Hand-over note after the visit to a garden-tool maker

The customer sells through several retail brands and wants a robotic lawn mower for private lawns up to 1200 m², kept inside a buried boundary wire. Volume is 40,000 a year. It is a mid-priced product, so cost matters, but returns from wet electronics would hurt more. Each brand wants its own colours without disturbing anything weatherproof.

What they need:
- Slopes to 45%, on damp grass.
- Cutting width of at least 180 mm. Cutting height covers 25 to 55 mm in at least six settings, changed by the owner without tools.
- 18 V system, 40 W mean draw, 2 hours' mowing per charge, and back at work within 2 hours.
- No larger than 650 × 400 × 270 mm and no heavier than 8.5 kg. One person carries it in one hand.
- It lives outdoors all season, in sun, rain and wet clippings, and gets hosed down: IP45.
- It must notice obstacles from any side, and being lifted.
- IEC 60335-2-107 applies. They want the blades at rest within 2 s of a stop or a lift. The stop button must take an 80 N push.
- Owners change blades; dealers change the battery.

It must fit their existing dock, which charges at 3 A and up to 21 V. Two sprung arms enter the front of the mower and press outwards with 5 N each on faces 32 mm apart. They touch 118 mm above the ground and 35 mm behind the foremost point.

The customer has moulding presses, a toolroom, presswork, machining, welding, painting and assembly lines. Established suppliers cover castings, forgings, rubber, springs, foam, electronics, motors and batteries.

## Design

## What the slope and the lawn ask

I allow 7.5 kg. A 45% slope is 24.2°, so gravity pulls with 7.5 × 9.81 × 0.41 = 30 N. Rolling resistance in grass, taken as a tenth of the load, adds 7 N. On wheels of 103 mm radius that is 37 × 0.103 / 2 = 1.9 N m each.

At 30 rpm the mower does 0.32 m/s. With a 200 mm cut it sweeps 233 m² an hour.

Two hours at 40 W need 80 Wh. An 18 V, 5 Ah pack holds 90 Wh.

The hardest push I size for is a stall against a kerb. Both wheels at 5 N m peak push with 2 × 5 / 0.103 = 97 N.

## Layout: dry box, wet well, loose shell

| Choice | Taken | Alternative | Why it loses |
|---|---|---|---|
| Running gear | two driven rear wheels, one caster | four wheels | a rigid four-wheeler rocks on rough ground and unloads a driven wheel |
| Cutter | disc with three swinging blades | rigid 200 × 40 × 2 mm steel bar | the bar weighs 126 g; a 2.6 g blade at 21 m/s carries 0.6 J and folds back |
| Obstacle sensing | whole shell floats | front bumper | it misses side and rear contact |
| Height setting | hand knob and cam | motor | another drive and seal for a rare adjustment |
| Deck guide | parallel arms | sliding columns | clippings reach them, and a blow on the guard cocks them |

A tub and lid form the dry box. The deck hangs in a well open to the grass. Top cover and fenders are separate trim on the shell, so a brand's colours never touch a seal.

The middle of the battery lies 27 mm behind the axle. I estimate the centre of mass 85 mm ahead of the axle and 120 mm high. Climbing at 45%, the driven wheels then keep about 60 N and need a grip coefficient of 0.6. Hence 24 spikes in each of two staggered rows.

## Wheel drives

| | Needed | Given |
|---|---|---|
| Gearmotor, 100:1 | 1.9 N m | 2.5 rated, 5 peak |
| Shaft at the 3 mm cross hole | 5 N m | 5000 / 68.5 mm³ = 73 MPa, in 420 stainless steel |
| Outer bearing, wheel stalled at a kerb | 30 N weight and 49 N push, 57 N together, 20.5 mm outboard | 57 × 33.5 / 13 = 147 N, on a 12 × 21 × 5 bearing |

The wheel has its own shaft, bearings and lip seal, so water and most of the wheel's load stay out of the gearbox. The two 98 mm gearmotors end 3 mm apart in the middle, which sets how narrow the mower can be. A steel hexagon hub, 22 mm across, spreads torque into the plastic wheel.

## Cutting deck and height

The blade motor drives the disc directly: 0.15 N m at 2500 rpm is 39 W. Each blade pulls its screw with about 15 N. The guard clears the 200 mm blade circle by 6 mm. Its front rim slopes up at 25° to admit grass and ride over bumps.

Two double arms, 75 mm between pivots, keep the deck level. A finger rests on a helical cam by the deck's weight, so the deck can rise freely. The knob turns 300° for 40 mm. Nine detents give 20 to 60 mm in 5 mm steps.

## Shell, caster and stop button

Four balls on sprung posts carry the shell. Pegs end its float at 5 mm, and magnets in the nose report movement. I estimate 14 N for the full 5 mm.

The caster stem drops 5 mm when the nose is lifted, and its magnet leaves a sensor in the dry box. A 97 N kerb blow bends the 7.85 mm stem with 97 × 59 / 47.5 = 120 MPa.

A tilt sensor on the main board, not in the model yet, is to stop all three motors at 30°, since the slope's 24.2° must pass. Whether bumps on the slope trip it is to be tested.

The stop button hinges at its rear foot, so a push from above or behind works it. Its two switches sit under rubber boots.

## Keeping water out

A 5 mm foam cord lies in a 3.5 mm groove, squeezed 30%. A second cord rings the opening in the well's roof, where the height cam reaches down. Eighteen screws close the lid. The drive and battery seals have collars at their screws that stop the squeeze at a third.

## Materials and processes

At 40,000 a year, moulds suit most of the shaped pieces. They ask for draft, even walls near 3 mm and rounded roots.

| Pieces | Material | Process |
|---|---|---|
| Shell, top cover, fenders, lid, knob, stop button, wheels and their covers | ASA, for sun | injection moulding |
| Tub, battery cover | ABS, shaded by the shell | injection moulding |
| Drive housings, carrier, bracket, arms, lift block, disc, post feet and rods, caster housing and fork | PA6-GF30, for stiffness | injection moulding; bearing and bush seats machined |
| Guard, caster wheel | PP | injection moulding |
| Height cam | acetal, for sliding | injection moulding |
| Headlight lenses | PC | injection moulding |
| Sockets, bellows, lead seal; switch covers | EPDM; silicone | rubber moulding |
| Wheel shafts | stainless 420 | turned, hardened, ground |
| Wheel and spindle hubs | sintered steel | pressed powder |
| Blades | stainless 420 | stamped, hardened, ground |
| Motor plates | galvanised steel | stamped |
| Charging contacts | phosphor bronze, nickel-plated | stamped |
| Pivot pins, caster stem | stainless 304 | cold headed |
| Springs | stainless 304 | wound |
| Flat seals, battery pad; keypad | foam; PET | die cut |
| Four circuit boards | FR4 | board supplier |

Motors, battery, bearings, shaft seals, bushes, cords, connectors and fasteners are bought.

## Cables

The main board lies above the gearmotors. Each motor has one keyed plug. The blade motor's 6 mm lead enters the dry box through a gland and keeps slack for 40 mm of travel. No cable goes to the shell, so it pulls off its four balls.

## Assembly and service

1. Fit lamps and contacts to the tub. Build each wheel drive aside, pressing shaft and bearings before the motor goes in, then screw the drives to the tub.
2. Build the deck and set it in the well; fit boards and cords.
3. Lower the lid straight onto the cords with the deck held 7 mm forward. Slide the deck back until its finger lies over the cam's ramp, and screw its bracket fast.
4. Fit battery, caster, posts, wheels and shell.

Blades change with one screw each from below. The battery lies behind eight screws and unplugs in its bay.

## Check against the brief

| Target | Verdict |
|---|---|
| 1200 m² | round-the-clock running sweeps about 3200 m² a day, charging included; even coverage to be tested |
| 45% slope | torque met on the straight climb, 1.9 of 2.5 N m; grip and turns on the slope to be tested |
| Cut of 180 mm; 25 to 55 mm in six settings | met: 200 mm; 20 to 60 mm in nine |
| 2 h at 40 W, 18 V | 90 / 40 = 2.25 h; mean draw to be tested |
| Recharge in 2 h | 5 Ah / 3 A = 1.7 h; taper at the end to be tested |
| 650 × 400 × 270 mm, 8.5 kg | size met: 568 × 355 × 242 mm; 7.5 kg is my allowance, the pieces' weights are still to be added up |
| One-hand carrying | met: bar under the tail, about 100 mm clear |
| Dock | met: flat faces 32 mm apart, 118 mm up, 33 to 38 mm behind the nose |
| Brand colours | met: ten screws hold the trim |
| IP45, IEC 60335-2-107 | standard missed at the tail's lift and the guard's open front; IP45 and the rest to be tested |
| Obstacles and lifting noticed | missed for a lift at the tail; the rest to be tested |
| Blades at rest in 2 s | missed when the tail is lifted; after any other stop about 0.9 s estimated, to be tested |
| 80 N on the stop button | about 21 N on each front pin, 2.3 MPa in its lug; lid flex to be tested |
| Blade and battery changes | met: one screw for each blade; eight screws and a plug for the battery |
| Boundary wire | the front board is to carry the coils, which are not modelled; keeping inside the wire to be tested |
| Outdoors all season | ASA faces the sun; weathering, rust on the zinc-coated steel and clippings in the well to be tested |
| Mid-priced | not costed; piece and mould costs to be worked out before release |

Weak spots, all still open; I will test the first two, and the last two must be put right before release:
- Two set screws join gearmotor and wheel shaft. At 5 N m each may see 1.7 kN. If they slip or dent the flat, a D-shaped bore must carry the torque.
- On the full slope the shell's own weight uses about 2 of its 5 mm of float. Should that hide or feign a bump, the post springs must be made stiffer.
- A lift at the tail does not drop the caster, and when the tilt sensor trips at 30° the driven wheels are already about 150 mm up on level ground. With the nose up the full slope the tail must swing 24.2 + 30 = 54.2° first, and they are about 260 mm up. Before release the tail also needs a sensor that stops the disc at any lift, by the bar or by the shell's edge.
- The sloped guard leaves the blades open in front. The shell's nose, 143 mm ahead of the blade circle, must keep feet away, but its edge is 50 mm above the ground and lets a child's foot under. Before release the guard itself must keep feet off the blades and still admit grass and ride over bumps, all to be tested at every cutting height. Neither of these changes is in the model yet: it still has the guard with the open front, and lacks the tail's lift sensor.

design.py (build123d, millimetres) builds the pieces and their assembly, and ends with product, the parts list, where each made piece names the folder of its shop programs. Its other words: bodies: what moves as one, the first standing still; joins: how the copies of a body hold; joints: a tree, each at 0 in the pose drawn; holds_by: the pair that keeps a setting, or hand, or load; lifted: off the floor for this move; stops: copies that meet at the end of a range; loops: pins that close a linkage; couples: gears, screws, belts and cables; followers: pushed along until they touch; rolls: how it runs on the floor; springs: their two ends; cables: drawn only; order: each copy with the way it comes from, and how far; show: about six seconds of the product at work; along: threaded on before the wire is fixed; flexes: a piece that bends as the hinge; bends: pressed aside as the other moves; yearly: how many are made in a year; spec: the ratings, loads, sizes and flows of such a product; drives: what moves each axis. Part 1 of 4:

FILE: design.py
"""Robotic lawn mower for 1200 m2. Origin on the ground under the rear axle; the nose points to -x, the left side is -y."""

import functools
import math
from bisect import bisect

from build123d import *


ADD, CUT = Mode.ADD, Mode.SUBTRACT
WALL = 3
DRAFT = 0.75
CORNER, ROOT = WALL / 2, WALL / 4  # radii inside the mouldings: where walls meet, and at the feet of ribs and bosses
EAR_BLEND = 3  # radius with which a screw's ear runs into its flange
SIDES = (-1, 1)
BOSS, PILOT, CLEAR = 8.4, 3.1, 4.5  # for 3.9 thread-forming screws
SMALL_BOSS, SMALL_PILOT, SMALL_CLEAR = 6.4, 2.3, 3.2  # for 2.9 thread-forming screws and M3
SEALED_CLEAR = 3.1  # for M3 in sealant
LIMITER = 6.6  # collars round the screws of a gasket, which limit its squeeze to a third

# ---- Shell ----
# Style lines of the flank, at stations from the nose to the tail: foot, lip, ramp, band edge, band root, crease, shoulder, seam.
# _ lies on the straight between its neighbours above and below.
_ = None
FLANK = [
    [(-408, 0, 48), _, _, _, _, _, _, (-406, 0, 135)],
    [(-404, 27, 48), _, _, _, _, _, _, (-402, 23, 135)],
    [(-395, 50, 48), _, _, _, _, _, _, (-390, 42, 138)],
    [(-384, 66, 48), _, _, (-384, 64, 66), (-383, 63, 71), (-381, 55, 143), (-379, 52, 155), (-374, 50, 163)],
    [(-382, 77, 48), _, _, (-381, 75, 66), (-378, 70, 71), (-376, 61, 143), (-373, 58, 156), (-368, 55, 168)],
    [(-350, 120, 48), _, _, (-349, 119, 66), (-345, 113, 72), (-342, 106, 146), (-338, 101, 162), (-341, 78, 184)],
    [(-323, 147, 48), _, _, (-322, 146, 67), (-319, 139, 73), (-315, 134, 148), (-313, 129, 166), (-315, 94, 195)],
    [(-295, 163, 48), _, _, (-294, 162, 70), (-293, 155, 76), (-291, 148, 149), (-290, 143, 169), (-290, 106, 202)],
    [(-255, 168, 48), _, _, (-255, 166, 80), (-255, 159, 84), (-255, 153, 151), (-255, 147, 177), (-255, 119, 208)],
    [(-205, 169, 48), _, _, (-205, 167, 91), (-205, 159, 95), (-205, 155, 155), (-205, 144, 192), (-205, 132, 211)],
    [(-151, 170, 48), (-151, 169, 78), (-151, 168, 81), (-151, 166, 104), (-151, 159, 107), (-151, 155, 160), (-151, 142, 207), (-151, 140, 211)],
    [(-118, 173, 48), (-118, 171, 80), (-118, 161, 89), (-119, 157, 114), (-120, 146, 117), (-123, 143, 164), (-144, 141, 207), (-144, 140, 211)],
    [(-95, 174, 48), (-95, 172, 80), (-95, 157, 92), (-95, 152, 118), (-95, 144, 121), (-95, 142, 168), _, (-95, 139, 211)],
    [(-40, 174, 48), _, _, (-40, 168, 113), (-40, 134, 124), (-40, 131, 176), _, (-40, 128, 211)],
    [(30, 174, 48), _, _, (30, 168, 113), (30, 133, 124), (30, 130, 184), (30, 128, 187), (30, 125, 211)],
    [(88, 174, 48), _, _, (88, 168, 113), (88, 134, 124), (88, 130, 180), (88, 127, 183), (88, 124, 211)],
    [(122, 172, 48), _, _, (118, 167, 114), (119, 128, 123), (112, 123, 174), (110, 120, 177), (107, 116, 211)],
    [(144, 140, 48), _, _, (141, 137, 115), (137, 114, 122), (127, 110, 168), (125, 107, 171), (120, 105, 211)],
    [(155, 103, 48), _, _, (153, 101, 115), (148, 94, 123), (138, 96, 165), (135, 94, 168), (128, 92, 211)],
    [(161, 66, 48), _, _, (158, 66, 114), (156, 68, 123), (140, 76, 199), (137, 75, 202), (135, 72, 209)],
    [(163, 33, 48), _, _, (160, 33, 114), (159, 34, 123), (143, 38, 199), (141, 38, 202), (139, 36, 208)],
    [(164, 0, 48), _, _, (161, 0, 114), (160, 0, 123), (144, 0, 199), (142, 0, 202), (140, 0, 208)],
]
# The deck at the same stations: ledge for the cover, vault, edge of the recess, foot of its bezel.
DECK = [
    [(-399, 0, 135), (-392, 0, 165), (-245, 0, 214), (-225, 0, 210)],
    [(-396, 21, 135), (-389, 17, 165), (-244, 8, 214), (-224, 8, 210)],
    [(-387, 38, 138), (-382, 30, 167), (-243, 15, 214), (-223, 14, 210)],
    [(-371, 44, 163), (-367, 35, 175), (-241, 22, 215), (-221, 20, 210)],
    [(-364, 47, 168), (-359, 38, 178), (-239, 28, 215), (-219, 25, 210)],
    [(-337, 69, 184), (-331, 52, 191), (-234, 36, 216), (-216, 31, 210)],
    [(-312, 84, 195), (-304, 62, 201), (-227, 45, 217), (-211, 38, 210)],
    [(-288, 95, 202), (-276, 68, 208), (-218, 53, 218), (-204, 44, 210)],
    [(-254, 105, 208), (-243, 74, 214), (-203, 60, 220), (-193, 50, 210)],
    [(-205, 108, 211), (-200, 79, 219), (-180, 65, 222), (-175, 54, 210)],
    [(-158, 106, 211), (-158, 81, 222), (-152, 67, 223), (-150, 57, 210)],
    [(-135, 105, 211), (-132, 81, 223), (-126, 68, 224), (-125, 58, 210)],
    [(-95, 103, 211), (-95, 81, 224), (-92, 68, 225), (-92, 58, 210)],
    [(-40, 98, 211), (-40, 78, 224), (-40, 65, 225), (-40, 56, 210)],
    [(30, 94, 211), (24, 73, 223), (10, 61, 224), (5, 53, 210)],
    [(80, 94, 211), (60, 68, 222), (42, 57, 223), (26, 49, 210)],
    [(96, 92, 211), (76, 62, 221), (55, 52, 222), (35, 45, 210)],
    [(106, 86, 211), (85, 55, 220), (61, 45, 221), (39, 39, 210)],
    [(114, 76, 211), (90, 47, 219), (64, 37, 221), (41, 32, 210)],
    [(121, 59, 212), (94, 35, 218), (66, 27, 221), (42, 23, 210)],
    [(125, 30, 212), (96, 18, 218), (67, 14, 221), (43, 12, 210)],
    [(126, 0, 212), (97, 0, 218), (67, 0, 221), (43, 0, 210)],
]
# Stations at which each line has a corner.
CORNERS = [{3, 4, 10, 11, 16}] * 3 + [{3, 4, 11, 16}, {3, 4, 11, 12}, {3, 4, 11, 12, 18, 19}, {3, 4, 10, 11, 12, 18, 19}, {2}, {2}, set(), set(), set(), set()]
INNER_BLENDS, OUTER_BLENDS = (3, 7, 9, 10, 11), (4, 8)  # the lines that are inside corners of the inner and of the outer skin
SEAM_LINE, LEDGE_Z, BEZEL_Z, SKIRT_Z = 7, 211, 204, 52
# Lower edge seen from the side: the wheel arch, then bumper wing and tail.
ARCH_CROWN = [(-42, 201, 3), (-32, 209, 3), (30, 209, 3), (39, 201, 3)]  # under the fender, so that the floating shell passes over the spikes
ARCH = [(-106, 60, 3), (-115, 80, 8), (-116, 130, 70), (-96, 174, 70), (-62, 201, 50), *ARCH_CROWN, (62, 201, 60), (103, 170, 60), (114, 120, 70), (110, 84, 0)]
TAIL_EDGE = [(121, 87, 4), (124, 100, 2), (175, 106, 0)]
SPRUE_PAD = (-150, 81, 226)  # under the top cover
TOOTH, TOOTH_PITCH, TEETH_END = (3.6, 2, 2), 7, -278  # long, thick, high
WINDOW = [(29, 101, 6), (37, 131, 2)]  # charging opening in the nose: half width, height, radius
TAIL_PANEL, PANEL_DEPTH = [(62, 95, 0), (63, 116, 2), (91, 128, 3), (69, 190, 4)], 1.4
TAIL_RIBS, TAIL_RIB_X = [(-63, 108), (0, 152), (63, 108)], 101  # y and lower end; they stiffen the tail and keep clear of the grip

# ---- Top cover ----
# Rows from the nose: x, height of the lip's edge, the ridge's share of the half width, height of the ridge and of the crown.
HOOD = [(-410, 160, 0.8, 163, 166), (-376, 174, 0.8, 181, 186), (-346, 188, 0.82, 195, 199), (-297, 207, 0.82, 212, 212),
        (-250, 215, 0.83, 223, 220), (-200, 218, 0.86, 231, 226), (-150, 218, 0.88, 236, 229), (-100, 218, 0.89, 239, 231),
        (-50, 218, 0.89, 239, 232), (0, 217, 0.85, 238, 232), (50, 217, 0.78, 237, 231), (100, 218, 0.73, 236, 229), (130, 218, 0.82, 235, 229)]
NOSE_CENTRE, NOSE_RADIUS, NOSE_SWEEP, NOSE_HALF, NOSE_EDGE = -345, 60, 30, 36, ((0.8, 156), (3, 163), (14, 178))  # the edge: set back, height
# Edge of the recess and of the two arms' ends, with the height at which the chamfer begins.
RECESS = [(-249, 0, 217), (-242, 32, 218), (-222, 56, 221), (-185, 68, 225), (-110, 72, 228), (-30, 68, 229), (35, 62, 228), (80, 52, 226), (127, 90, 218), (150, 110, 218)]
ARM_END = ((109, 236), (127, 218))  # x and z of the chamfer across each arm's end
COVER_WALL, SEAM_GAP, COVER_INSET = 3, 0.4, 1
COVER_SCREWS = [(-165, 120), (80, 105)]
FENDER_SCREWS = [(-50, 111), (12, 107)]
HOOD_SCREW, HOOD_SEAT_Z = (-322, 32), 184

# ---- Fender ----
# Rows: x, inner face, outer face, height of the top and of the chamfer's foot.
FENDER = [(-101, 139, 151, 199, 190), (-92, 139, 155, 213, 201), (-76, 137, 159, 225, 212), (-52, 132, 162, 235, 222), (-22, 128, 164, 241, 226),
          (6, 127, 164, 242, 226), (24, 126, 163, 241, 225), (42, 126, 150, 238, 223)]
FENDER_ARCH = [(-100, 167, 0), (-97, 174, 10), (-58, 212, 70), (-5, 219, 60), (30, 219, 4), (36, 211, 2), (60, 211, 0)]
FENDER_END = ((27, 240), (39, 227))
FENDER_WALL, FENDER_CORNER, FENDER_CHAMFER, FENDER_LEG_Y, TAB_WIDTH = 2.5, 1, 0.27, 142, 26

# ---- Drive wheels; their z is the distance from the wheel's middle plane ----
AXLE_Z, TRACK = 103, 308
TYRE_WIDTH, RIM_RADIUS, RIM_WALL, SPIKES, SPIKE_ROOT, SPIKE_TIP, MID_RIB = 40, 93, 2.6, 24, 6.4, 1.6, 97
WEB_Z, HUB_ACROSS, HUB_LENGTH = 3, 22, 9
HUB_COLLAR = (14, 2.9)  # it reaches through the web and takes the force of the nut
WEB_HOLE, WEB_HOLE_RADIUS = 8, 70  # they drain the wheel, and the cover is pushed off through them
CAP_RADIUS, CAP_WALL, CAP_RING, CAP_BUTTON, FIELD_DEPTH, FIELD_CORNER, SPOKES, FIRST_LEAF = 91.5, 2.2, (86, 90), 27, 4, 0.9, 5, 4
# Half outlines of the sunk fields, at the face and at their floor: radius, half width, corner.
LEAF = [(80, 12.5, 1.5), (49, 18.5, 30), (17, 7.5, 2)], [(76.5, 10.5, 1), (50, 12.5, 30), (26, 6.5, 1.5)]
WEDGE = [(77, 23, 1.5), (58, 11.5, 25), (29, 4.5, 3)], [(73.5, 15.5, 1), (57, 9, 25), (33, 2.6, 1.5)]
# Legs of the cover that snap through the web: how many, inner and outer radius, width; their barb, and the angle of its holding face to the pull
LEGS, LEG_RADII, LEG_WIDTH, BARB, BARB_ANGLE, PRY_NOTCH = 6, (86.8, 88.6), 8, 0.7, 40, (9, 1.5)

# ---- Wheel drive; its z is the distance from the middle of the mower ----
GEARMOTOR, GEARMOTOR_LENGTH, GEAR_SHOULDER, GEAR_SCREW_RADIUS = 36, 98, 3, 14
MOTOR_SHAFT, MOTOR_FLAT, MOTOR_JOURNAL, MOTOR_PILOT = 8, 3, 10, 20
PLATE, GASKET, PLATE_SCREWS = 2, 1.5, [(-25, 0), (25, 0)]
PORT, COLLAR_END, DRIVE_SCREWS = (62, 39, 19), 114, [(u, v) for u in (-31, 31) for v in (-16, 16)]
DRIVE_FLANGE, DRIVE_FACE, DRIVE_END = (74, 48, 8), 115, 146.5
BEARING, BEARINGS_AT, SEAL, SEAL_AT = (12, 21, 5), (118, 131), (12, 22, 7), 139
SLEEVE, SLEEVE_START, SET_SCREWS_AT, HUB_AT, CROSS_PIN_AT, WHEEL_SEAT, THREAD_AT, SHAFT_END = 16, 103, (106.5, 112), 148, 150.5, 8, 159.5, 172
SLEEVE_GAP = 0.5  # to the shoulder of the gearmotor's shaft, so that its plate seats on the housing with no thrust on the bearings
GEAR_FACE = SLEEVE_START - SLEEVE_GAP - GEAR_SHOULDER
KEY_NOTCH = 5.5  # in the housing's pilot: the set screws go in through it, so that the motor comes after all pressing
WHEEL_WASHER, SPINDLE_WASHER = (24, 8.4, 2), (12, 4.3, 1)  # ISO 7093 for M8 and M4
CROSS_PIN, PIN_SPRING = (3, 14), 0.03  # spring pins are that much over their radius

# ---- Chassis ----
FLOOR_Z, RIM_Z, STEP_X, STEP_Z = 78, 146, -288, 94
TUB_TAIL, TUB_HALF, TUB_NOSE = 86, 104, -364
TUB = [(TUB_TAIL, TUB_HALF, 22), (-215, TUB_HALF, 80), (TUB_NOSE, 55, 25)]
CORD, GROOVE, GROOVE_DEPTH, GROOVE_RIB, CORD_OUT = 5, 6.2, 3.5, 2.4, 2.5
RIM_SCREWS = [(97.5, 40), (52, 115.5), (-55, 115.5), (-130, 115.5), (-202, 115.5), (-300, 88), (-375.5, 15)]
WELL, WELL_MOUTH, WELL_CORD = (-233, -35, -74, 74, 20), (-219, -131, -36, 36, 16), (-226.5, -120, -68, 68, 18)
KNOB_SCREWS = [(-195, 55), (-147, 55)]
GLAND_AT, GLAND, GLAND_PANEL, BLADE_LEAD = (-88, 41), 20.4, 2, 6  # PG13.5: the blade motor's plug passes its hole
USB_HOLE, USB_HOLE_AT, BAY_SOCKET = 15, (28, -58), ("VL", 3, 28, 62)
CABLE, CABLE_Y, CABLE_Z, CABLE_FORKS = 4, 88, 108, (-190, -100)
LID_RIB, LID_TAB = (125, 2, 6), (14, 2, 5)  # long, thick, high
LID_TABS = [(TUB_TAIL, 0, 0), (TUB_NOSE, 0, 180), (-170, TUB_HALF, 90), (-170, -TUB_HALF, -90)]  # places on the tub's wall, and the way that it faces there
GRIP, GRIP_HALF, GRIP_ROOT = (130, 147, 100, 114), 52, (103, 84)  # carrying bar: x and z, from and to; its arms: where their top leaves the rim, and their foot
CONSOLE, CONSOLE_Z = [(46, 50, 16), (-222, 50, 40)], 200
REAR_DOME, REAR_DOME_Z, FRONT_DOME, FRONT_DOME_Z, DOME_DRAFT = (-110, 80, -102, 102, 22), 168, (-360, -312, -44, 44, 14), 157, 4
VENT_AT, RAIN_PIN = (-60, -75), (33, 8)
NOSE_PORT_Z, LAMP_Y, CONTACT_SCREWS = 118, 8, [(28, -6), (28, 6)]
CONTACT_THICK, CONTACT_BEND, CONTACT_Y, CONTACT_BASE, CONTACT_NECK, CONTACT_ARM, CONTACT_FLARE, CONTACT_HIGH = 1.5, 4.5, 16, 16.5, 7, 13, (9, 30), (20, 12)

# ---- Battery and boards ----
BATTERY, BATTERY_X, BATTERY_PAD, TRAY_SEAL, TRAY_SEAL_THICK = (68, 98, 39), 27, ((44, 70, 5), 3), (0.5, 6), 3
TRAY, TRAY_Z, TRAY_WALL, TRAY_FLANGE, TRAY_GAP = [(70, 59, 14), (23, 80, 25), (-10, 80, 12)], 34.5, 2.5, 8, 2
TRAY_SCREWS = [(-24, 72), (30, 89), (72, 71), (-24, 38)]
BOARD = 1.6
MAIN_BOARD, MAIN_Z, POWER_PIN_HOLE = (-29, 77, -77, 77, 4), 124, 1.7
FRONT_BOARD, FRONT_Z = (-357, -324, -40, 40, 4), 133
KEY_BOARD, KEY_Z, KEY_BOARD_SCREWS = (-112, 4, -33, 33, 3), 190.1 - BOARD, [(-78, 27), (-12, 28)]
USB_BOARD, USB_Z, USB_LEAD, USB_SCREWS = (-7, 19, -75, -51, 2), 71 - BOARD, (16, -67), [(-3, -55.5), (15, -55.5)]
KEYPAD, FILM, KEY_HOLE, KEYS, LAMPS = (-116, -46, -38, 38, 8), 0.2, 18, [(-88, 13), (-66, 13)], [(-104, -10), (-104, 0), (-104, 10)]
LIGHT_PIPE, LAMP_WINDOW = (3, 8), 3.4
# Series of plugs: pitch, what the housing adds to the row, its width, the socket's and the plug's height, the pin's side, amperes.
SERIES = {"XH": (2.5, 4.9, 5.8, 7, 10, 0.64, 3), "VH": (3.96, 3.9, 8.5, 11, 16, 1.14, 10), "VL": (6.2, 6.6, 8, 11, 16, 1.5, 15)}
# Sockets: series, pins, x, y. Their rows run along x. Those of the front board and the key board hang underneath.
MAIN_SOCKETS = {"left": ("XH", 8, 52, -56), "right": ("XH", 8, 52, 56), "front": ("XH", 8, -10, 58), "keys": ("XH", 12, -4, -36), "usb": ("XH", 4, 26, -58),
                "charge": ("VH", 2, -10, -58), "battery": ("VH", 3, 26, 58), "blade": ("VH", 8, -4, 37)}
FRONT_SOCKETS = {"nose": ("XH", 8, -341, 22), "lamps": ("XH", 4, -341, -21)}
KEY_SOCKETS = {"console": ("XH", 12, -44, -22), "rain": ("XH", 2, -3, 0)}

# ---- Cutting deck, at a cut of 40 ----
DISC_X, CUT_HEIGHT, CUT_TRAVEL, CUT_CIRCLE = -165, 40, 40, 200
BLADE, BLADE_HOLE, BLADE_ORBIT, BLADE_SHOULDER = (35, 18, 0.6), 5.7, 75, (5.5, 1)
BLADE_REACH = math.sqrt((CUT_CIRCLE / 2) ** 2 - (BLADE[1] / 2) ** 2) - BLADE_ORBIT
DISC_RADIUS, DISC_Z, DISC_SCREW_RADIUS, DISC_PILOT, SPINDLE_HUB, HUB_TOP = 85, 40.5, 11.5, 14, 32, 50.5
GUARD_RADIUS, GUARD_Z, GUARD_WALL, GUARD_FOOT, GUARD_CORNER, GUARD_HOLE, GUARD_SCREW_RADIUS = 106, 54.5, 2.5, 35, 6, 89, 50
SKID_X, SKID_ANGLE = -73, 25  # ahead of this the guard's rim slopes up, so that it lets the grass in and lifts the deck over a bump
SPINDLE_FACE, SPINDLE_MOTOR, SPINDLE_SCREW_RADIUS = 56.5, (56, 44), 20
CUP_Z, CUP_TOP, CUP_BORE, CUP_FLANGE, CUP_SCREWS, LEAD_Z = 57.5, 107, 59, 84, [(-32, 12), (24, 27)], 63
CUP_PEG, CUP_PEGS = 4, [(-36, 0), (36, 0)]  # they place the motor's plate
LEAD_SEAL, LEAD_SEAL_Y, RUBBER_SQUEEZE = 10, (32.4, 40), 0.3
ARM_LENGTH, BRACKET_X, PIVOTS_Z, PIVOT, EAR_Y, EAR_REACH, ARM_HALF, EYE = 75, -48, (85, 111), 5, 18.5, 7, 28, 12
CARRIER_X = BRACKET_X - ARM_LENGTH
BRACKET_SCREW = (-25, 22)
LIFT_POST_X, FINGER, FINGER_TIP = -36, (3.2, 7), 20  # the finger that lies on the cam: wide, high, and the radius at which it ends

# ---- Height knob and cam ----
KNOB, KNOB_SKIRT, KNOB_Z, KNOB_TOP, KNOB_LOBES, KNOB_WAIST, KNOB_HUB = 60, 65, 200.5, 222, 5, 46, 20
CLICKS, KNOB_TURN, CLICK_RADIUS, CLICK_DEPTH, CLICK_FLANK, BALL, BALL_FLOOR = 9, 300, 29.8, 1.2, 30, 4, 188.4  # ball, spring and grooves are greased
KNOB_RIB, KNOB_STOP = 3.4, (16.5, 19.5, 4.5)  # the rib in the knob meets an arc on the lid: its radii and height
CAM_LEAD = CUT_TRAVEL * 360 / KNOB_TURN
CAM_TOP, CAM_DRUM, CAM_WALL, CAM_RAMP, RAMP_Z, RAMP_RUNOUT = 193, 16, 2.5, 26.5, 161, 12
KEYWAYS = [(0, 5), (180, 3)]  # angle and width: the knob fits one way only

# ---- Stop button ----
# It hinges at its rear foot, so that a push from above or from behind takes it down; the front pins run in slots that end its stroke
STOP_PINS_X, STOP_PIN_Z, STOP_TURN, STOP_LUG_Y, STOP_PIN, STOP_PIN_HOLE = (14, -29), 207, 4, 30, (3, 10), 2.92
STOP_BASE, STOP_BELT, STOP_SHOULDER, STOP_PAD = ((-38, 22, 38), 204), ((-37.5, 17, 37), 217), (-28, 10, 30), ((-22, 5, 25), (235, 231))  # x from, x to, half width; height
STOP_SWITCH, STOP_SWITCH_HIGH, STOP_SPRING_X, STOP_SPRING, STOP_SPRING_TOP, BOOT_TOP = (-22, 14), 4.3, -8, (6.4, 5.4), 218, 4
BUTTON_WALL = 2.6
PLUNGER, PLUNGER_GAP, BOOT_GAP = 3.6, 0.7, 0.3  # the play over a boot and under its stem; the switches close with 0.9 of the stroke in hand

# ---- Caster ----
CASTER_X, TRAIL, CASTER_WHEEL, CASTER_WIDTH, CASTER_BORE, CASTER_DROP = -332, 18, 70, 46, 5.2, 5
STEM, STEM_PLAY, CROWN_Z, STEM_TOP, TOWER_TOP, CASTER_SCREW_Y, CASTER_POCKET = 8, 0.15, 74.5, 123, 114, 33, (26, 127.5)  # with this play the caster drops by its own weight

# ---- Posts under the shell ----
POSTS = [(110, 89, 0), (-275, 112, 90)]  # x, y and the way that the foot points out
FOOT_SCREWS, FOOT_DEPTH, FOOT_TAPER_X = (-42, -62), 11, -24
FOOT_FIN = (10, 2.2, 9)  # long, thick, high
POST_WIRE, POST_COIL, POST_PITCH, POST_TURNS, GRIPPED_TURNS = 3.2, 14.2, 4, 9, 2  # each end of the spring is screwed onto a grooved spigot
POST_SPRING_Z, POST_BALL, POST_BALL_Z, FLOAT = 82, 12, 176, 5
# Pegs on the lid stand in collars of the shell and end its float every way: x, y, the lid's height there, the collar's mouth
PEGS, PEG, PEG_FOOT, PEG_REACH, COLLAR_WALL = [(45, -80, REAR_DOME_Z, 192), (45, 80, REAR_DOME_Z, 192), (-292, 0, RIM_Z + WALL, 176)], 20, 30, 8, 2.4
BELLOWS, BELLOWS_NECK, FOLDS, ROD_BORE = 30, 20, 5, 6.4
SOCKET, SOCKET_Z, SOCKET_THROAT = 16, (168, 184), 11
BUMP_MAGNET, BUMP_MAGNET_AT = (10, 3), (-345, 11, 163)


# ---- Sketches and features that many pieces share ----
def lean(length, draft=DRAFT):
    """What a drafted wall gains over that length."""
    return abs(length) * math.tan(math.radians(draft))


def pairs(*places):
    """The places, and their mirror images on the left side."""
    return [(x, side * y) for x, y in places for side in SIDES]


def ring_of(radius, count, first=0):
    return [(radius * math.cos(a), radius * math.sin(a)) for a in (math.radians(first + 360 * k / count) for k in range(count))]


def mirrored(half):
    """Corners of an outline that is symmetric about x, from those on its right side, given from the tail to the nose."""
    return [*half, *((x, -y, r) for x, y, r in reversed(half))]


def oblong(x0, x1, y0, y1, radius=0):
    return [(x1, y0, radius), (x1, y1, radius), (x0, y1, radius), (x0, y0, radius)]


def centred(length, width, radius=0, at=(0, 0)):
    return oblong(at[0] - length / 2, at[0] + length / 2, at[1] - width / 2, at[1] + width / 2, radius)


def hexagon(across):
    return [(x, y, 0.6) for x, y in ring_of(across / math.sqrt(3), 6)]


def outline(corners, z=0, inset=0):
    """A sketch at height z through corners (x, y, radius), moved inward by inset."""
    points = [Vector(x, y, z) for x, y, _r in corners]
    hand = math.copysign(1, sum(points[k - 1].cross(p).Z for k, p in enumerate(points)))
    bends = []
    for k, (p, (_x, _y, radius)) in enumerate(zip(points, corners)):
        a, b = (p - points[k - 1]).normalized(), (points[(k + 1) % len(points)] - p).normalized()
        p += Vector(-a.Y - b.Y, a.X + b.X) * (hand * inset / (1 + a.dot(b)))
        turn = math.atan2(a.cross(b).Z, a.dot(b))
        radius = radius and max(radius - inset * hand * math.copysign(1, turn), 0.3)
        reach = radius * math.tan(abs(turn) / 2)
        bends.append((p - a * reach, p + (b - a) * (reach * math.tan(abs(turn) / 4) / max((b - a).length, 1e-9)), p + b * reach))
    edges = []
    for k, (start, middle, end) in enumerate(bends):
        if (end - start).length > 1e-6:
            edges.append(Edge.make_three_point_arc(start, middle, end))
        if (bends[(k + 1) % len(bends)][0] - end).length > 1e-6:
            edges.append(Edge.make_line(end, bends[(k + 1) % len(bends)][0]))
    return Face(Wire(edges))


def drafted(corners, z0, z1, inset=0, draft=DRAFT, on=Plane.XY):
    """The outline raised from z0 to z1, narrowing by the draft."""
    return Solid.make_loft([on * outline(corners, z, d).outer_wire() for z, d in ((z0, inset), (z1, inset + lean(z1 - z0, draft)))], ruled=True)


def pin(d, z0, z1, at=(0, 0), draft=DRAFT, on=Plane.XY):
    """A round of diameter d at z0 that narrows toward z1."""
    base = Plane(on.from_local_coords((*at, z0)), x_dir=on.x_dir, z_dir=on.z_dir * math.copysign(1, z1 - z0))
    return Solid.make_cone(d / 2, d / 2 - lean(z1 - z0, draft), abs(z1 - z0), base) if draft else Solid.make_cylinder(d / 2, abs(z1 - z0), base)


def pad(corners, z0, z1, inset=0, draft=DRAFT, on=Plane.XY, mode=ADD):
    loft([on * outline(corners, z, d) for z, d in ((z0, inset), (z1, inset + lean(z1 - z0, draft)))], ruled=True, mode=mode)


def pocket(corners, z0, z1, inset=0, draft=DRAFT, on=Plane.XY):
    pad(corners, z0, z1, inset, draft, on, CUT)


def bosses(d, z0, z1, places=((0, 0),), draft=DRAFT, on=Plane.XY, mode=ADD):
    add([pin(d, z0, z1, at, draft, on) for at in places], mode=mode)


def holes(d, z0, z1, places=((0, 0),), draft=0, on=Plane.XY):
    bosses(d, z0, z1, places, draft, on, CUT)


def pilots(z0, z1, places=((0, 0),), d=PILOT, on=Plane.XY):
    """Cored holes for thread-forming screws, open at z0."""
    holes(d + 0.1, z0, z1, places, 0.6, on)


def turned(*profile, mode=ADD):
    """Revolves a profile of (radius, z) or (radius, z, corner radius) about z."""
    revolve(Plane.XZ * outline([(*p, 0)[:3] for p in profile]), Axis.Z, mode=mode)


def tube(outside, inside, z0, z1, mode=ADD):
    turned((inside / 2, z0), (outside / 2, z0), (outside / 2, z1), (inside / 2, z1), mode=mode)


def inside_corners(shape, level=None, among=None, sine=0.6):
    """The edges at which two faces meet in a sharp inside corner: all, those that lie flat at a level, or those among some."""
    sides, among = {}, set(among or shape.edges())
    for face in shape.faces():
        for edge in face.edges():
            if edge in among and (level is None or all(abs((edge @ t).Z - level) < 0.01 for t in (0, 0.5, 1))):
                sides.setdefault(edge, []).append((face.normal_at(edge @ 0.5), edge % 0.5))
    return [edge for edge, ((a, way), *others) in sides.items() if others and a.cross(others[0][0]).dot(way) < -sine]


def round_roots(builder, radius=ROOT):
    """Rounds the inside corners that the last feature has made."""
    fillet(inside_corners(builder.part, among=builder.edges(Select.LAST)), radius)


def blend_ears(builder):
    """Rounds the notches between a flange and the ears that the last feature has put on its edge."""
    fillet(inside_corners(builder.part, among=builder.edges(Select.LAST), sine=0.1), EAR_BLEND)


def capped(solid, z, radius):
    """The solid with its edges at that height rounded."""
    return solid.fillet(radius, solid.edges().filter_by_position(Axis.Z, z - 0.01, z + 0.01))


def across(side, x=0, z=0):
    """The sketch plane that faces that side; its own z is the distance from the middle."""
    return Plane((x, 0, z), x_dir=(-side, 0, 0), z_dir=(0, side, 0))


def through(profile, inset=0, reach=260):
    """A side profile (x, z, radius) drawn right across the mower."""
    return drafted(profile, -reach, reach, inset, 0, Plane.XZ)


NOSE = Plane((0, 0, 0), x_dir=(0, -1, 0), z_dir=(-1, 0, 0))  # sketch planes facing forward and back: (y, z) as seen from outside
TAIL = Plane((0, 0, 0), x_dir=(0, 1, 0), z_dir=(1, 0, 0))


def upright(half):
    """Corners of an outline that is symmetric about its upright axis."""
    return [*half, *((-u, v, r) for u, v, r in reversed(half))]


def between(rows, x):
    """The row at x, on smooth curves through the rows that never overshoot them."""
    k = min(max(bisect([r[0] for r in rows], x) - 1, 0), len(rows) - 2)
    rate = lambda i: [(b - a) / (rows[i + 1][0] - rows[i][0]) for a, b in zip(rows[i], rows[i + 1])]
    slope = lambda i: [2 * p * q / (p + q) if p * q > 0 else 0 for p, q in zip(rate(max(i - 1, 0)), rate(min(i, len(rows) - 2)))]
    h = rows[k + 1][0] - rows[k][0]
    t = (x - rows[k][0]) / h
    return [(1 + 2 * t) * (1 - t) ** 2 * a + t * (1 - t) ** 2 * h * p + t * t * (3 - 2 * t) * b + t * t * (t - 1) * h * q
            for a, b, p, q in zip(rows[k], rows[k + 1], slope(k), slope(k + 1))]


# ---- Sculpted skins ----
def flip(p):
    return Vector(p.X, -p.Y, p.Z)


def spans(half, corners=()):
    """Control points of the curves from station to station along the right half of a symmetric style line."""
    line = [flip(half[1]), *half, flip(half[-2])]
    ways = []
    for k, (a, p, b) in enumerate(zip(line, line[1:], line[2:])):
        come, go = p - a, b - p
        way = (come.normalized() * go.length + go.normalized() * come.length).normalized()
        ways.append((come.normalized(), go.normalized()) if k in corners else (way, way))
    return [[a, a + ways[k][1] * (b - a).length / 3, b - ways[k + 1][0] * (b - a).length / 3, b] for k, (a, b) in enumerate(zip(half, half[1:]))]


def closed(curves):
    """The whole style line, from the spans of its right half."""
    return Wire([Edge.make_bezier(*c) for c in curves] + [Edge.make_bezier(*map(flip, c[::-1])) for c in curves[::-1]])


def skinned(lines):
    """A solid ruled from each style line to the next; the first and last are flat."""
    return Solid.make_loft([closed(line) for line in lines], ruled=True)


def sunk(lines, depth):
    """The same style lines, depth below the skin that they span."""
    out = []
    for i, line in enumerate(lines):
        out.append([])
        for k, p in enumerate(line):
            before, after = line[k - 1] if k else flip(line[1]), line[k + 1] if k + 1 < len(line) else flip(line[-2])
            along = ((p - before).normalized() + (after - p).normalized()).normalized()
            rises = [lines[j + 1][k] - lines[j][k] for j in (i - 1, i) if 0 <= j < len(lines) - 1]
            first, second = (along.cross(rise).normalized() for rise in (rises[0], rises[-1]))
            out[-1].append(p + (first + second) * (depth / max(1 + first.dot(second), 0.8)))
    return out


@functools.cache
def shell_lines(depth=0):
    """Stations of every style line of the shell, from its foot to the lip of the recess."""
    columns = []
    for flank, deck in zip(FLANK, DECK):
        given = [k for k, p in enumerate(flank) if p]
        column = []
        for k, p in enumerate(flank):
            low, high = max(g for g in given if g <= k), min(g for g in given if g >= k)
            column.append(Vector(p) if p else Vector(flank[low]) + (Vector(flank[high]) - Vector(flank[low])) * ((k - low) / (high - low)))
        x, y, _z = deck[-1]
        columns.append([*column, *map(Vector, deck), Vector(x * 0.99 - 0.9, y * 0.98, BEZEL_Z)])
    lines = [list(line) for line in zip(*columns)]
    if depth:
        flat = (lines[0][0].Z, lines[-1][0].Z)
        lines = sunk(lines, depth)
        lines[0], lines[-1] = ([Vector(p.X, p.Y, z) for p in line] for line, z in zip((lines[0], lines[-1]), flat))
    return lines


def shell_curves(depth=0):
    return [spans(line, corners) for line, corners in zip(shell_lines(depth), CORNERS)]


@functools.cache
def shell_body(depth=0, lip=0):
    """All that lies depth or more below the shell's skin; lip raises the floor of the recess."""
    curves = shell_curves(depth)
    curves[-1] = [[p + (q - p) * (lip / (q.Z - p.Z)) for p, q in zip(low, high)] for low, high in zip(curves[-1], curves[-2])]
    return skinned(curves)


def blended(curves, rounded, reach):
    """The faces of a skin that is ruled from each style line to the next. Each rounded line gives way to a blend that runs reach to both sides."""
    def beside(k, j):
        return [[p + (q - p) * min(reach / (q - p).length, 0.4) * (k in rounded) for p, q in zip(*span)] for span in zip(curves[k], curves[j])]

    strips = [(beside(k, k + 1), beside(k + 1, k)) for k in range(len(curves) - 1)] + [(beside(k, k - 1), curves[k], beside(k, k + 1)) for k in rounded]
    patches = [rows for strip in strips for rows in zip(*strip)]
    return [Face.make_bezier_surface(rows) for patch in patches for rows in (patch, [list(map(flip, row)) for row in patch])]


def shell_wall():
    outer, inner = ([closed(c) for c in shell_curves(depth)] for depth in (0, WALL))
    rims = [Face(outer[0], [inner[0]]), Face(inner[-1], [outer[-1]])]
    return Solid(Shell([*blended(shell_curves(), OUTER_BLENDS, ROOT), *blended(shell_curves(WALL), INNER_BLENDS, CORNER), *rims])).fix()


def under_shell(rise=0):
    """All that lies under the skirt and the tail."""
    return through([(-520, SKIRT_Z, 0), (0, SKIRT_Z, 0), (0, TAIL_EDGE[0][1], 0), *TAIL_EDGE, (260, TAIL_EDGE[-1][1], 0), (260, -60, 0), (-520, -60, 0)], -rise)


def wheel_arch(side):
    corners = [(ARCH[0][0], 0, 0), *ARCH, (ARCH[-1][0], 0, 0)]
    return drafted([(-side * x, z, r) for x, z, r in corners], 210, 114, -lean(50, 1), 1, across(side))


@functools.cache
def deck_body(rise):
    """All that lies under the shell's deck when that is raised by rise, its ledge carried on outward."""
    curves = shell_curves()
    wide = [[p + (p - q).normalized() * 4 for p, q in zip(seam, ledge)] for seam, ledge in zip(curves[SEAM_LINE], curves[SEAM_LINE + 1])]
    foot = [[Vector(p.X * 1.1 + 13, p.Y * 1.1, 100) for p in span] for span in wide]
    return skinned([foot, wide, *curves[SEAM_LINE + 1:-1]]).moved(Pos(0, 0, rise))


def hood_body(depth=0):
    """The top cover as one closed hump that runs on past the nose, depth below its skin."""
    seam = [Edge.make_bezier(*c) for c in shell_curves()[SEAM_LINE][2:18]]
    seam = Wire([Edge.make_line((HOOD[0][0], NOSE_HALF, FLANK[0][-1][2]), seam[0] @ 0), *seam])
    sections = []
    for k in range(44):
        p, way = seam.position_at(k / 43), seam.tangent_at(k / 43)
        _x, lip, share, ridge, crown = between(HOOD, p.X)
        drop = depth * math.hypot(1, between(HOOD, p.X + 1)[4] - crown)
        steep = min(math.hypot(way.X, way.Y) / way.X, 1.8)
        edge = p.Y - (COVER_INSET + depth) * steep
        foot, top = Vector(p.X, edge + lean(12 + depth, 3) * steep, p.Z - 12 - depth), Vector(p.X, edge - lean(lip - p.Z, 3) * steep, lip - drop * 0.7)
        crest = Vector(p.X, share * (p.Y - COVER_INSET) - depth * 0.5, ridge - drop)
        flank = [top, (top + crest) / 2 + Vector(0, 0, 0.05 * (top - crest).length), crest]
        vault = [crest, Vector(p.X, crest.Y / 2, crown + (ridge - crown) / 4 - drop), Vector(p.X, 0, crown - drop)]
        sections.append(Wire([Edge.make_line(foot, top), Edge.make_bezier(*flank), Edge.make_spline([*vault, *map(flip, vault[1::-1])], parameters=[0, 1, 2, 3, 4]),
                              Edge.make_bezier(*map(flip, flank[::-1])), Edge.make_line(flip(top), flip(foot)), Edge.make_line(flip(foot), foot)]))
    return Solid.make_loft(sections)


def before_nose(depth=0):
    """All that lies ahead of the cover's round nose, which runs out straight to both sides."""
    edge = [(NOSE_RADIUS - back, z, 12 * (k < 2)) for k, (back, z) in enumerate(NOSE_EDGE)]
    profile = Plane.XZ * outline([(NOSE_RADIUS + 0.7, 105, 0), *edge, (edge[-1][0] - 20, 205, 0), (110, 205, 0), (110, 105, 0)], 0, -depth)
    wings = [Rot(0, 0, 180 + side * NOSE_SWEEP) * Solid.extrude(profile, (0, side * 70, 0)) for side in SIDES]
    return Solid.revolve(Rot(0, 0, 180 - NOSE_SWEEP) * profile, 2 * NOSE_SWEEP, Axis.Z).fuse(*wings).moved(Pos(NOSE_CENTRE, 0, 0))


def end_chamfer(ends, depth, foot):
    """All that lies behind a chamfered rear end."""
    (x0, z0), (x1, z1) = ends
    return through([(2 * x0 - x1, 2 * z0 - z1, 0), (x1, z1, 0), (x1 + lean(z1 - foot, 3), foot, 0), (x1 + 60, foot, 0), (x1 + 60, 2 * z0 - z1, 0)], -depth)


def recess_body(depth=0):
    """The recess and the gap between the arms, widened by depth."""
    half = [Vector(p) for p in (*RECESS, (170, 0, RECESS[-1][2]))]
    lines = []
    for z, grow in ((200, lambda p: -lean(p.Z - 200, 6)), (None, lambda p: 0), (246, lambda p: (246 - p.Z) * 0.6)):
        line = []
        for k, p in enumerate(half):
            before, after = half[k - 1] if k else flip(half[1]), half[k + 1] if k + 1 < len(half) else flip(half[-2])
            way = ((p - before).normalized() + (after - p).normalized())
            q = p + Vector(-way.Y, way.X).normalized() * (depth + grow(p))
            line.append(Vector(q.X, q.Y, z or p.Z - depth * 0.3))
        lines.append(spans(line, {7, 8, 9}))
    return skinned(lines)


@functools.cache
def cover_body(depth=0):
    return hood_body(depth).cut(before_nose(depth)).cut(recess_body(depth)).cut(end_chamfer(ARM_END, depth, 190))


@functools.cache
def fender_body(depth=0):
    """The right fender as one solid, depth below its skin."""
    foot, sections = 150 - depth, []
    for k in range(29):
        x = FENDER[0][0] + depth + (FENDER[-1][0] - FENDER[0][0]) * (k + k * k / 28) / 56
        _x, inner, outer, top, shoulder = between(FENDER, x)
        drop = depth * math.hypot(1, between(FENDER, x + 1)[3] - top)
        inner, outer, top, shoulder = inner + depth, outer - depth, top - drop, shoulder - drop * 0.6
        wide = outer - inner
        points = [(inner - lean(top - foot, 2), foot), (inner, top - wide / 10), (inner + wide / 10, top), (outer - wide * FENDER_CHAMFER, top - wide / 30), (outer, shoulder), (outer + lean(shoulder - foot, 2), foot)]
        sections.append(Wire.make_polygon([(x - lean(top - z, 2), y, z) for y, z in points]))
    return Solid.make_loft(sections).cut(end_chamfer(FENDER_END, depth, 140))


def under_fender(rise=0):
    """All that lies under the fender's lip, and beside its front leg up to the shell's ledge."""
    arch = drafted([(-160, FENDER_ARCH[0][1], 0), *FENDER_ARCH, (100, FENDER_ARCH[-1][1], 0), (100, 100, 0), (-160, 100, 0)], -220, -FENDER_LEG_Y + 4, -rise, 0, Plane.XZ)
    beside = drafted(oblong(-170, 110, 40, FENDER_LEG_Y + lean(LEDGE_Z - 100, 3)), 100, LEDGE_Z + rise, -rise / 10, 3)
    return arch.fuse(beside)


def screw_places(post):
    """Where the two screws of a post's foot stand."""
    x, y, way = post
    return [(x + u * math.cos(math.radians(way)), y + u * math.sin(math.radians(way))) for u in FOOT_SCREWS]


def hollow(outside, inside, z0, z1, at):
    """A boss that hangs from z0, open at z1."""
    return pin(outside, z0, z1, at, 0.6).cut(pin(inside, z1, z0, at, 0.6))


POST_SPIGOT = POST_COIL - POST_WIRE
ROD_SEAT = POST_SPRING_Z + POST_TURNS * POST_PITCH + POST_WIRE
SPIGOT_LENGTH = GRIPPED_TURNS * POST_PITCH + POST_WIRE / 2
GUARD_SCREWS = ring_of(GUARD_SCREW_RADIUS, 4, 45)
STOP_STROKE = (STOP_PINS_X[0] - STOP_PINS_X[1]) * math.sin(math.radians(STOP_TURN))
POST_PLACES = pairs(*(post[:2] for post in POSTS))
FOOT_PLACES = pairs(*(place for post in POSTS for place in screw_places(post)))
TALL_BOSSES = pairs(BRACKET_SCREW, TRAY_SCREWS[0], TRAY_SCREWS[2])
GEAR_SCREWS, DISC_SCREWS, SPINDLE_SCREWS = ring_of(GEAR_SCREW_RADIUS, 4, 45), ring_of(DISC_SCREW_RADIUS, 3, 60), ring_of(SPINDLE_SCREW_RADIUS, 4, 45)
BLADE_PIVOTS = ring_of(BLADE_ORBIT, 3)
NOSE_WALL = Plane((TUB_NOSE + lean(RIM_Z - NOSE_PORT_Z), 0, NOSE_PORT_Z), x_dir=(0, -1, 0), z_dir=(-1, 0, -lean(1)))
GATE_EAR = centred(BOSS + 2, BOSS + 2, 1, RIM_SCREWS[3])  # one square ear takes the gate
COVER_GATE = (NOSE_CENTRE - NOSE_RADIUS, FLANK[0][-1][2] + SEAM_GAP + 0.5)  # x and z of a small flat under the nose
GROOVE_Z = RIM_Z - GROOVE_DEPTH
LID_Z = RIM_Z + WALL
FINGER_Z = RAMP_Z + (FINGER[0] / 2 + 0.04) * math.hypot(1, CAM_LEAD / (2 * math.pi * FINGER_TIP))  # the axis of its round underside
CAM_FOOT = RAMP_Z - CAM_LEAD * (KNOB_TURN / 2 + RAMP_RUNOUT) / 360 - 1.4
BALL_Z = KNOB_Z + CLICK_DEPTH - BALL / 2 / math.cos(math.radians(CLICK_FLANK))
DETENT_TOP = BALL_Z - math.sqrt((BALL / 2) ** 2 - (BALL / 2 - 0.6) ** 2)


# ---- Shell and trim ----
def window(depth=0):
    return drafted(upright(WINDOW), 440, 388, -0.8 - depth, 1, NOSE)


def tail_panel():
    return drafted(upright(TAIL_PANEL), 200, 130, -0.9, 1, TAIL)


def skirt_teeth():
    """The comb under the nose and the front corners."""
    foot = Wire([Edge.make_bezier(*c) for c in shell_curves(WALL / 2 + 0.1)[0][:8]])
    teeth = []
    for k in range(int(foot.length / TOOTH_PITCH)):
        p, way = (f((k + 0.5) * TOOTH_PITCH / foot.length) for f in (foot.position_at, foot.tangent_at))
        if p.X < TEETH_END and not FLANK[3][0][1] - 4 < p.Y < FLANK[4][0][1] + 3:
            teeth += [drafted(centred(*TOOTH[:2]), SKIRT_Z, SKIRT_Z - TOOTH[2], 0, 8, Plane((p.X, side * p.Y, 0), x_dir=(way.X, side * way.Y, 0), z_dir=(0, 0, 1))) for side in SIDES]
    return teeth


def make_shell():
    holders = [hollow(SOCKET + 5.4, SOCKET + 0.2, 215, SOCKET_Z[0], at).fuse(hollow(SOCKET + 1, SOCKET - 2.4, 215, SOCKET_Z[1], at)) for at in POST_PLACES]
    magnet_z, cups = BUMP_MAGNET_AT[2], pairs(HOOD_SCREW)
    holders += [hollow(BUMP_MAGNET[0] + 4.6, BUMP_MAGNET[0] + 0.15, 195, magnet_z, at).fuse(hollow(BUMP_MAGNET[0] + 2, BUMP_MAGNET[0] - 2, 195, magnet_z + BUMP_MAGNET[1], at))
                for at in pairs(BUMP_MAGNET_AT[:2])]
    holders += [pin(BOSS + 8, 205, HOOD_SEAT_Z - WALL, at) for at in cups]
    ribs = [drafted(oblong(TAIL_RIB_X, 180, y - 0.6, y + 0.6, 0.5), z, 225, 0, -0.51) for y, z in TAIL_RIBS]
    bore = PEG + 2 * FLOAT
    holders += [hollow(bore + 2 * COLLAR_WALL + 2 * lean(230 - mouth, 0.6), bore, 230, mouth, (x, y)) for x, y, _foot, mouth in PEGS]
    with BuildPart() as shell:
        add(shell_wall())
        add([under_shell(), *map(wheel_arch, SIDES), window(), *tail_panel().cut(shell_body(PANEL_DEPTH)).solids()], mode=CUT)
        add(Compound(holders).intersect(shell_body(WALL / 2)).solids())
        fillet([edge for edge in inside_corners(shell.part, among=shell.edges(Select.LAST)) if not edge.is_closed], ROOT)  # the seats of sockets and magnets stay square
        add(Compound(ribs).intersect(shell_body(WALL / 2)).solids())
        round_roots(shell)
        add(skirt_teeth())
        bosses(8, SPRUE_PAD[2] - 5.2, SPRUE_PAD[2], [SPRUE_PAD[:2]], 5)
        holes(BOSS + 3, 205, HOOD_SEAT_Z, cups, 1)
        holes(CLEAR, LEDGE_Z + 2, HOOD_SEAT_Z - 5, cups + pairs(*COVER_SCREWS, *FENDER_SCREWS))
    return shell.part


def tab_notches(rise=0):
    return [drafted(oblong(x - TAB_WIDTH / 2, x + TAB_WIDTH / 2, *sorted((y + math.copysign(8, y), y + math.copysign(40, y)))), 200, LEDGE_Z + WALL + SEAM_GAP + rise, -1.2 - rise, 3)
            for x, y in pairs(*FENDER_SCREWS)]


def make_top_cover():
    seats = [(HOOD_SCREW, HOOD_SEAT_Z), *((at, LEDGE_Z) for at in COVER_SCREWS), *((at, LEDGE_Z + WALL) for at in FENDER_SCREWS)]
    with BuildPart() as cover:
        add(cover_body().cut(deck_body(SEAM_GAP)))
        add(cover_body(COVER_WALL), mode=CUT)
        fillet([edge for edge in inside_corners(cover.part) if edge.length > 20 and edge.center().Z > LEDGE_Z], CORNER)
        add(tab_notches(), mode=CUT)
        pad(centred(2, 7, 0.5, (COVER_GATE[0] + 1, 0)), COVER_GATE[1], COVER_GATE[1] + 2.6)
        for place, z in seats:
            add(Compound([hollow(BOSS, PILOT + 0.1, z + 32, z, at) for at in pairs(place)]).intersect(cover_body(COVER_WALL / 2)).solids())
            if place != COVER_SCREWS[0]:  # the roots of that pair stay square
                fillet([edge for edge in inside_corners(cover.part, among=cover.edges(Select.LAST)) if edge.length > 4 * PILOT or not edge.is_closed], ROOT)
    return cover.part

def make_right_fender():
    with BuildPart() as room:
        add(fender_body(FENDER_WALL))
        fillet([edge for edge in room.edges() if edge.center().Z > FENDER_ARCH[0][1]], FENDER_CORNER)
    with BuildPart() as fender:
        add(fender_body())
        add(room.part, mode=CUT)
        add(under_fender(), mode=CUT)
        rib = drafted(oblong(-1, 1, 120, 165), 245, 222, 0, 0.6)
        add(rib.intersect(fender_body(FENDER_WALL / 2)).solids())
        for x, y in FENDER_SCREWS:
            front, rear = x - TAB_WIDTH / 2, x + TAB_WIDTH / 2
            pad([(front, y - 6, 1), (rear, y - 6, 1), *((end, between(FENDER, end)[1] + 0.6, 0.5) for end in (rear, front))], LEDGE_Z, LEDGE_Z + WALL, 0, 1)
        holes(CLEAR, LEDGE_Z - 1, LEDGE_Z + WALL + 1, FENDER_SCREWS)
    return fender.part


def make_left_fender():
    with BuildPart() as fender:
        add(mirror(make_right_fender(), Plane.XZ, mode=Mode.PRIVATE))
    return fender.part


# ---- Posts ----
def coil_turns(first, last, wire=POST_WIRE, coil=POST_COIL):
    """Turns of a post's spring, each a solid of its own. Turn 0 begins on the foot's seat."""
    path = Wire([Edge.make_helix(POST_PITCH, POST_PITCH, coil / 2, (0, 0, POST_SPRING_Z + POST_WIRE / 2))])
    turn = Solid.sweep(Face(Wire.make_circle(wire / 2, Plane(path @ 0, z_dir=path % 0))), path, is_frenet=True)
    return [turn.moved(Pos(0, 0, k * POST_PITCH)) for k in range(first, last)]


def spigot(seat, way):
    """It stands up or hangs down from its seat. The groove is 0.08 tight in the spring, and two flats let it part from the mould."""
    root, crest, end = POST_SPIGOT / 2 + 0.04, POST_COIL / 2 - 0.5, seat + way * SPIGOT_LENGTH
    first = -1 if way > 0 else POST_TURNS - GRIPPED_TURNS - 1
    with BuildPart() as part:
        turned((0, seat), (crest, seat), (crest, end - way * 1.4), (root - 0.3, end), (0, end))
        for groove in coil_turns(first, first + GRIPPED_TURNS + 2, POST_WIRE + 0.3, 2 * root + POST_WIRE + 0.3):
            add(groove, mode=CUT)
        for side in SIDES:
            pocket([(side * (root - 0.1), 0, 0), (side * (root - 0.4), 6, 0), (side * 9, 0, 0), (side * (root - 0.4), -6, 0)], seat, end, 0, 0)
    return part.part


def make_post_foot():
    seat, low, neck, bore = POST_SPRING_Z, FLOOR_Z - FOOT_DEPTH, BELLOWS_NECK / 2, ROD_BORE / 2
    arm = oblong(FOOT_SCREWS[1] - 8, 8, -8, 8, 7.5)
    with BuildPart() as foot:
        pad(arm, FLOOR_Z, low)
        bosses(BELLOWS_NECK + 4, FLOOR_Z, low)
        pocket(arm, low, FLOOR_Z - 3.5, 2.5)
        turned((0, FLOOR_Z), (neck + 0.1, FLOOR_Z), (neck, seat), (0, seat))
        add(spigot(seat, 1))
        turned((0, low), (neck - 0.6, low), (neck - 0.8, FLOOR_Z - 3.5), (neck - 2.4, FLOOR_Z - 3.5), (neck - 2.6, seat - 2.8), (bore + 0.2, seat - 2.8), (bore, seat + SPIGOT_LENGTH - 2.4),
               (0, seat + SPIGOT_LENGTH - 2.4), mode=CUT)
        add(through([(FOOT_TAPER_X, low, 0), (neck + 3, FLOOR_Z - WALL, 0), (neck + 3, low - 1, 0), (FOOT_TAPER_X, low - 1, 0)]), mode=CUT)
        for at in pairs((FOOT_TAPER_X - FOOT_FIN[0] / 2 - 0.5, 6.75)):
            pad(centred(*FOOT_FIN[:2], 0, at), low, low - FOOT_FIN[2], 0, 3.5)
        holes(CLEAR, FLOOR_Z - 4, FLOOR_Z + 1, [(x, 0) for x in FOOT_SCREWS])
    return foot.part


def make_post_spring():
    with BuildPart() as spring:
        add(coil_turns(0, POST_TURNS))
    return spring.part


def make_post_rod():
    seat, collar = ROD_SEAT, (POST_COIL + POST_WIRE) / 2
    with BuildPart() as rod:
        turned((0, seat), (collar, seat), (collar, seat + 2.4), (POST_SPIGOT / 2 - 0.05, seat + 3), (4.2, POST_BALL_Z), (0, POST_BALL_Z))
        add(spigot(seat, -1))
        with Locations((0, 0, POST_BALL_Z)):
            Sphere(POST_BALL / 2)
        holes(ROD_BORE, seat - SPIGOT_LENGTH, POST_BALL_Z + 2.6, draft=0.6)
    return rod.part


def bellows_lines():
    """The outer and the inner contour, from the foot up: a cuff that is stretched over the foot, the folds, and a collar on the rod."""
    low, high, wall, neck = POST_SPRING_Z + 1, ROD_SEAT + 3, 1.5, BELLOWS_NECK / 2
    folds = [(BELLOWS / 2 - wall if k % 2 else neck + 1, low + (high - low) * k / (2 * FOLDS)) for k in range(2 * FOLDS + 1)]
    stem = POST_SPIGOT / 2 - 0.45
    inner = [(neck - 0.1, FLOOR_Z), (neck - 0.1, FLOOR_Z + 3), *folds]
    return [*((r + wall, z) for r, z in inner), (stem + wall, high + 4), (stem + wall, high + 7)], [*inner, (stem, high + 2.8), (stem, high + 7)]


def make_bellows():
    outer, inner = bellows_lines()
    with BuildPart() as bellows:
        turned(*outer, *inner[::-1])
    return bellows.part


def make_socket():
    (low, high), outside = SOCKET_Z, SOCKET / 2 + 0.1 + RUBBER_SQUEEZE
    with BuildPart() as socket:
        turned((6.8, low), (outside, low), (outside, high - 1), (SOCKET / 2 - 0.8, high), (0, high), (0, POST_BALL_Z), (SOCKET_THROAT / 2, POST_BALL_Z), (SOCKET_THROAT / 2, POST_BALL_Z - 3))
        with Locations((0, 0, POST_BALL_Z)):
            Sphere(POST_BALL / 2 + 0.05, mode=CUT)
    return socket.part


# ---- Chassis ----
def plug_body(series, pins, grow=0):
    pitch, ends, width = SERIES[series][:3]
    return centred(pitch * (pins - 1) + ends + 2 * grow, width + 2 * grow)


def grip_side():
    """The outline of the grip's arms, seen from the side."""
    (x0, x1, z0, z1), (shoulder, foot) = GRIP, GRIP_ROOT
    return [(TUB_TAIL - 2, RIM_Z, 0), (shoulder, RIM_Z, 0), (x0, z1, 0), (x1 + 1, z1, 0), (x1 + 1 - lean(z1 - z0, 3), z0 - 1, 9), (shoulder + 9, z0 - 1, 20), (TUB_TAIL - 2, foot, 0)]


def grip_bar(inset=0):
    """A bar with a round underside; with an inset, the trough that hollows it."""
    x0, x1, z0, z1 = GRIP
    taper = lean(z1 - z0, 3)
    section = [(x0 + inset, z1, 0), (x0 + inset + taper, z0 + inset, 7.8 - inset), (x1 - inset - taper, z0 + inset, 7.8 - inset), (x1 - inset, z1, 0)]
    return through(section).intersect(drafted(oblong(x0 - 5, x1 + 5, -GRIP_HALF, GRIP_HALF), z1, z0 - 1, inset * 0.7, 2 * bool(inset))).solids()
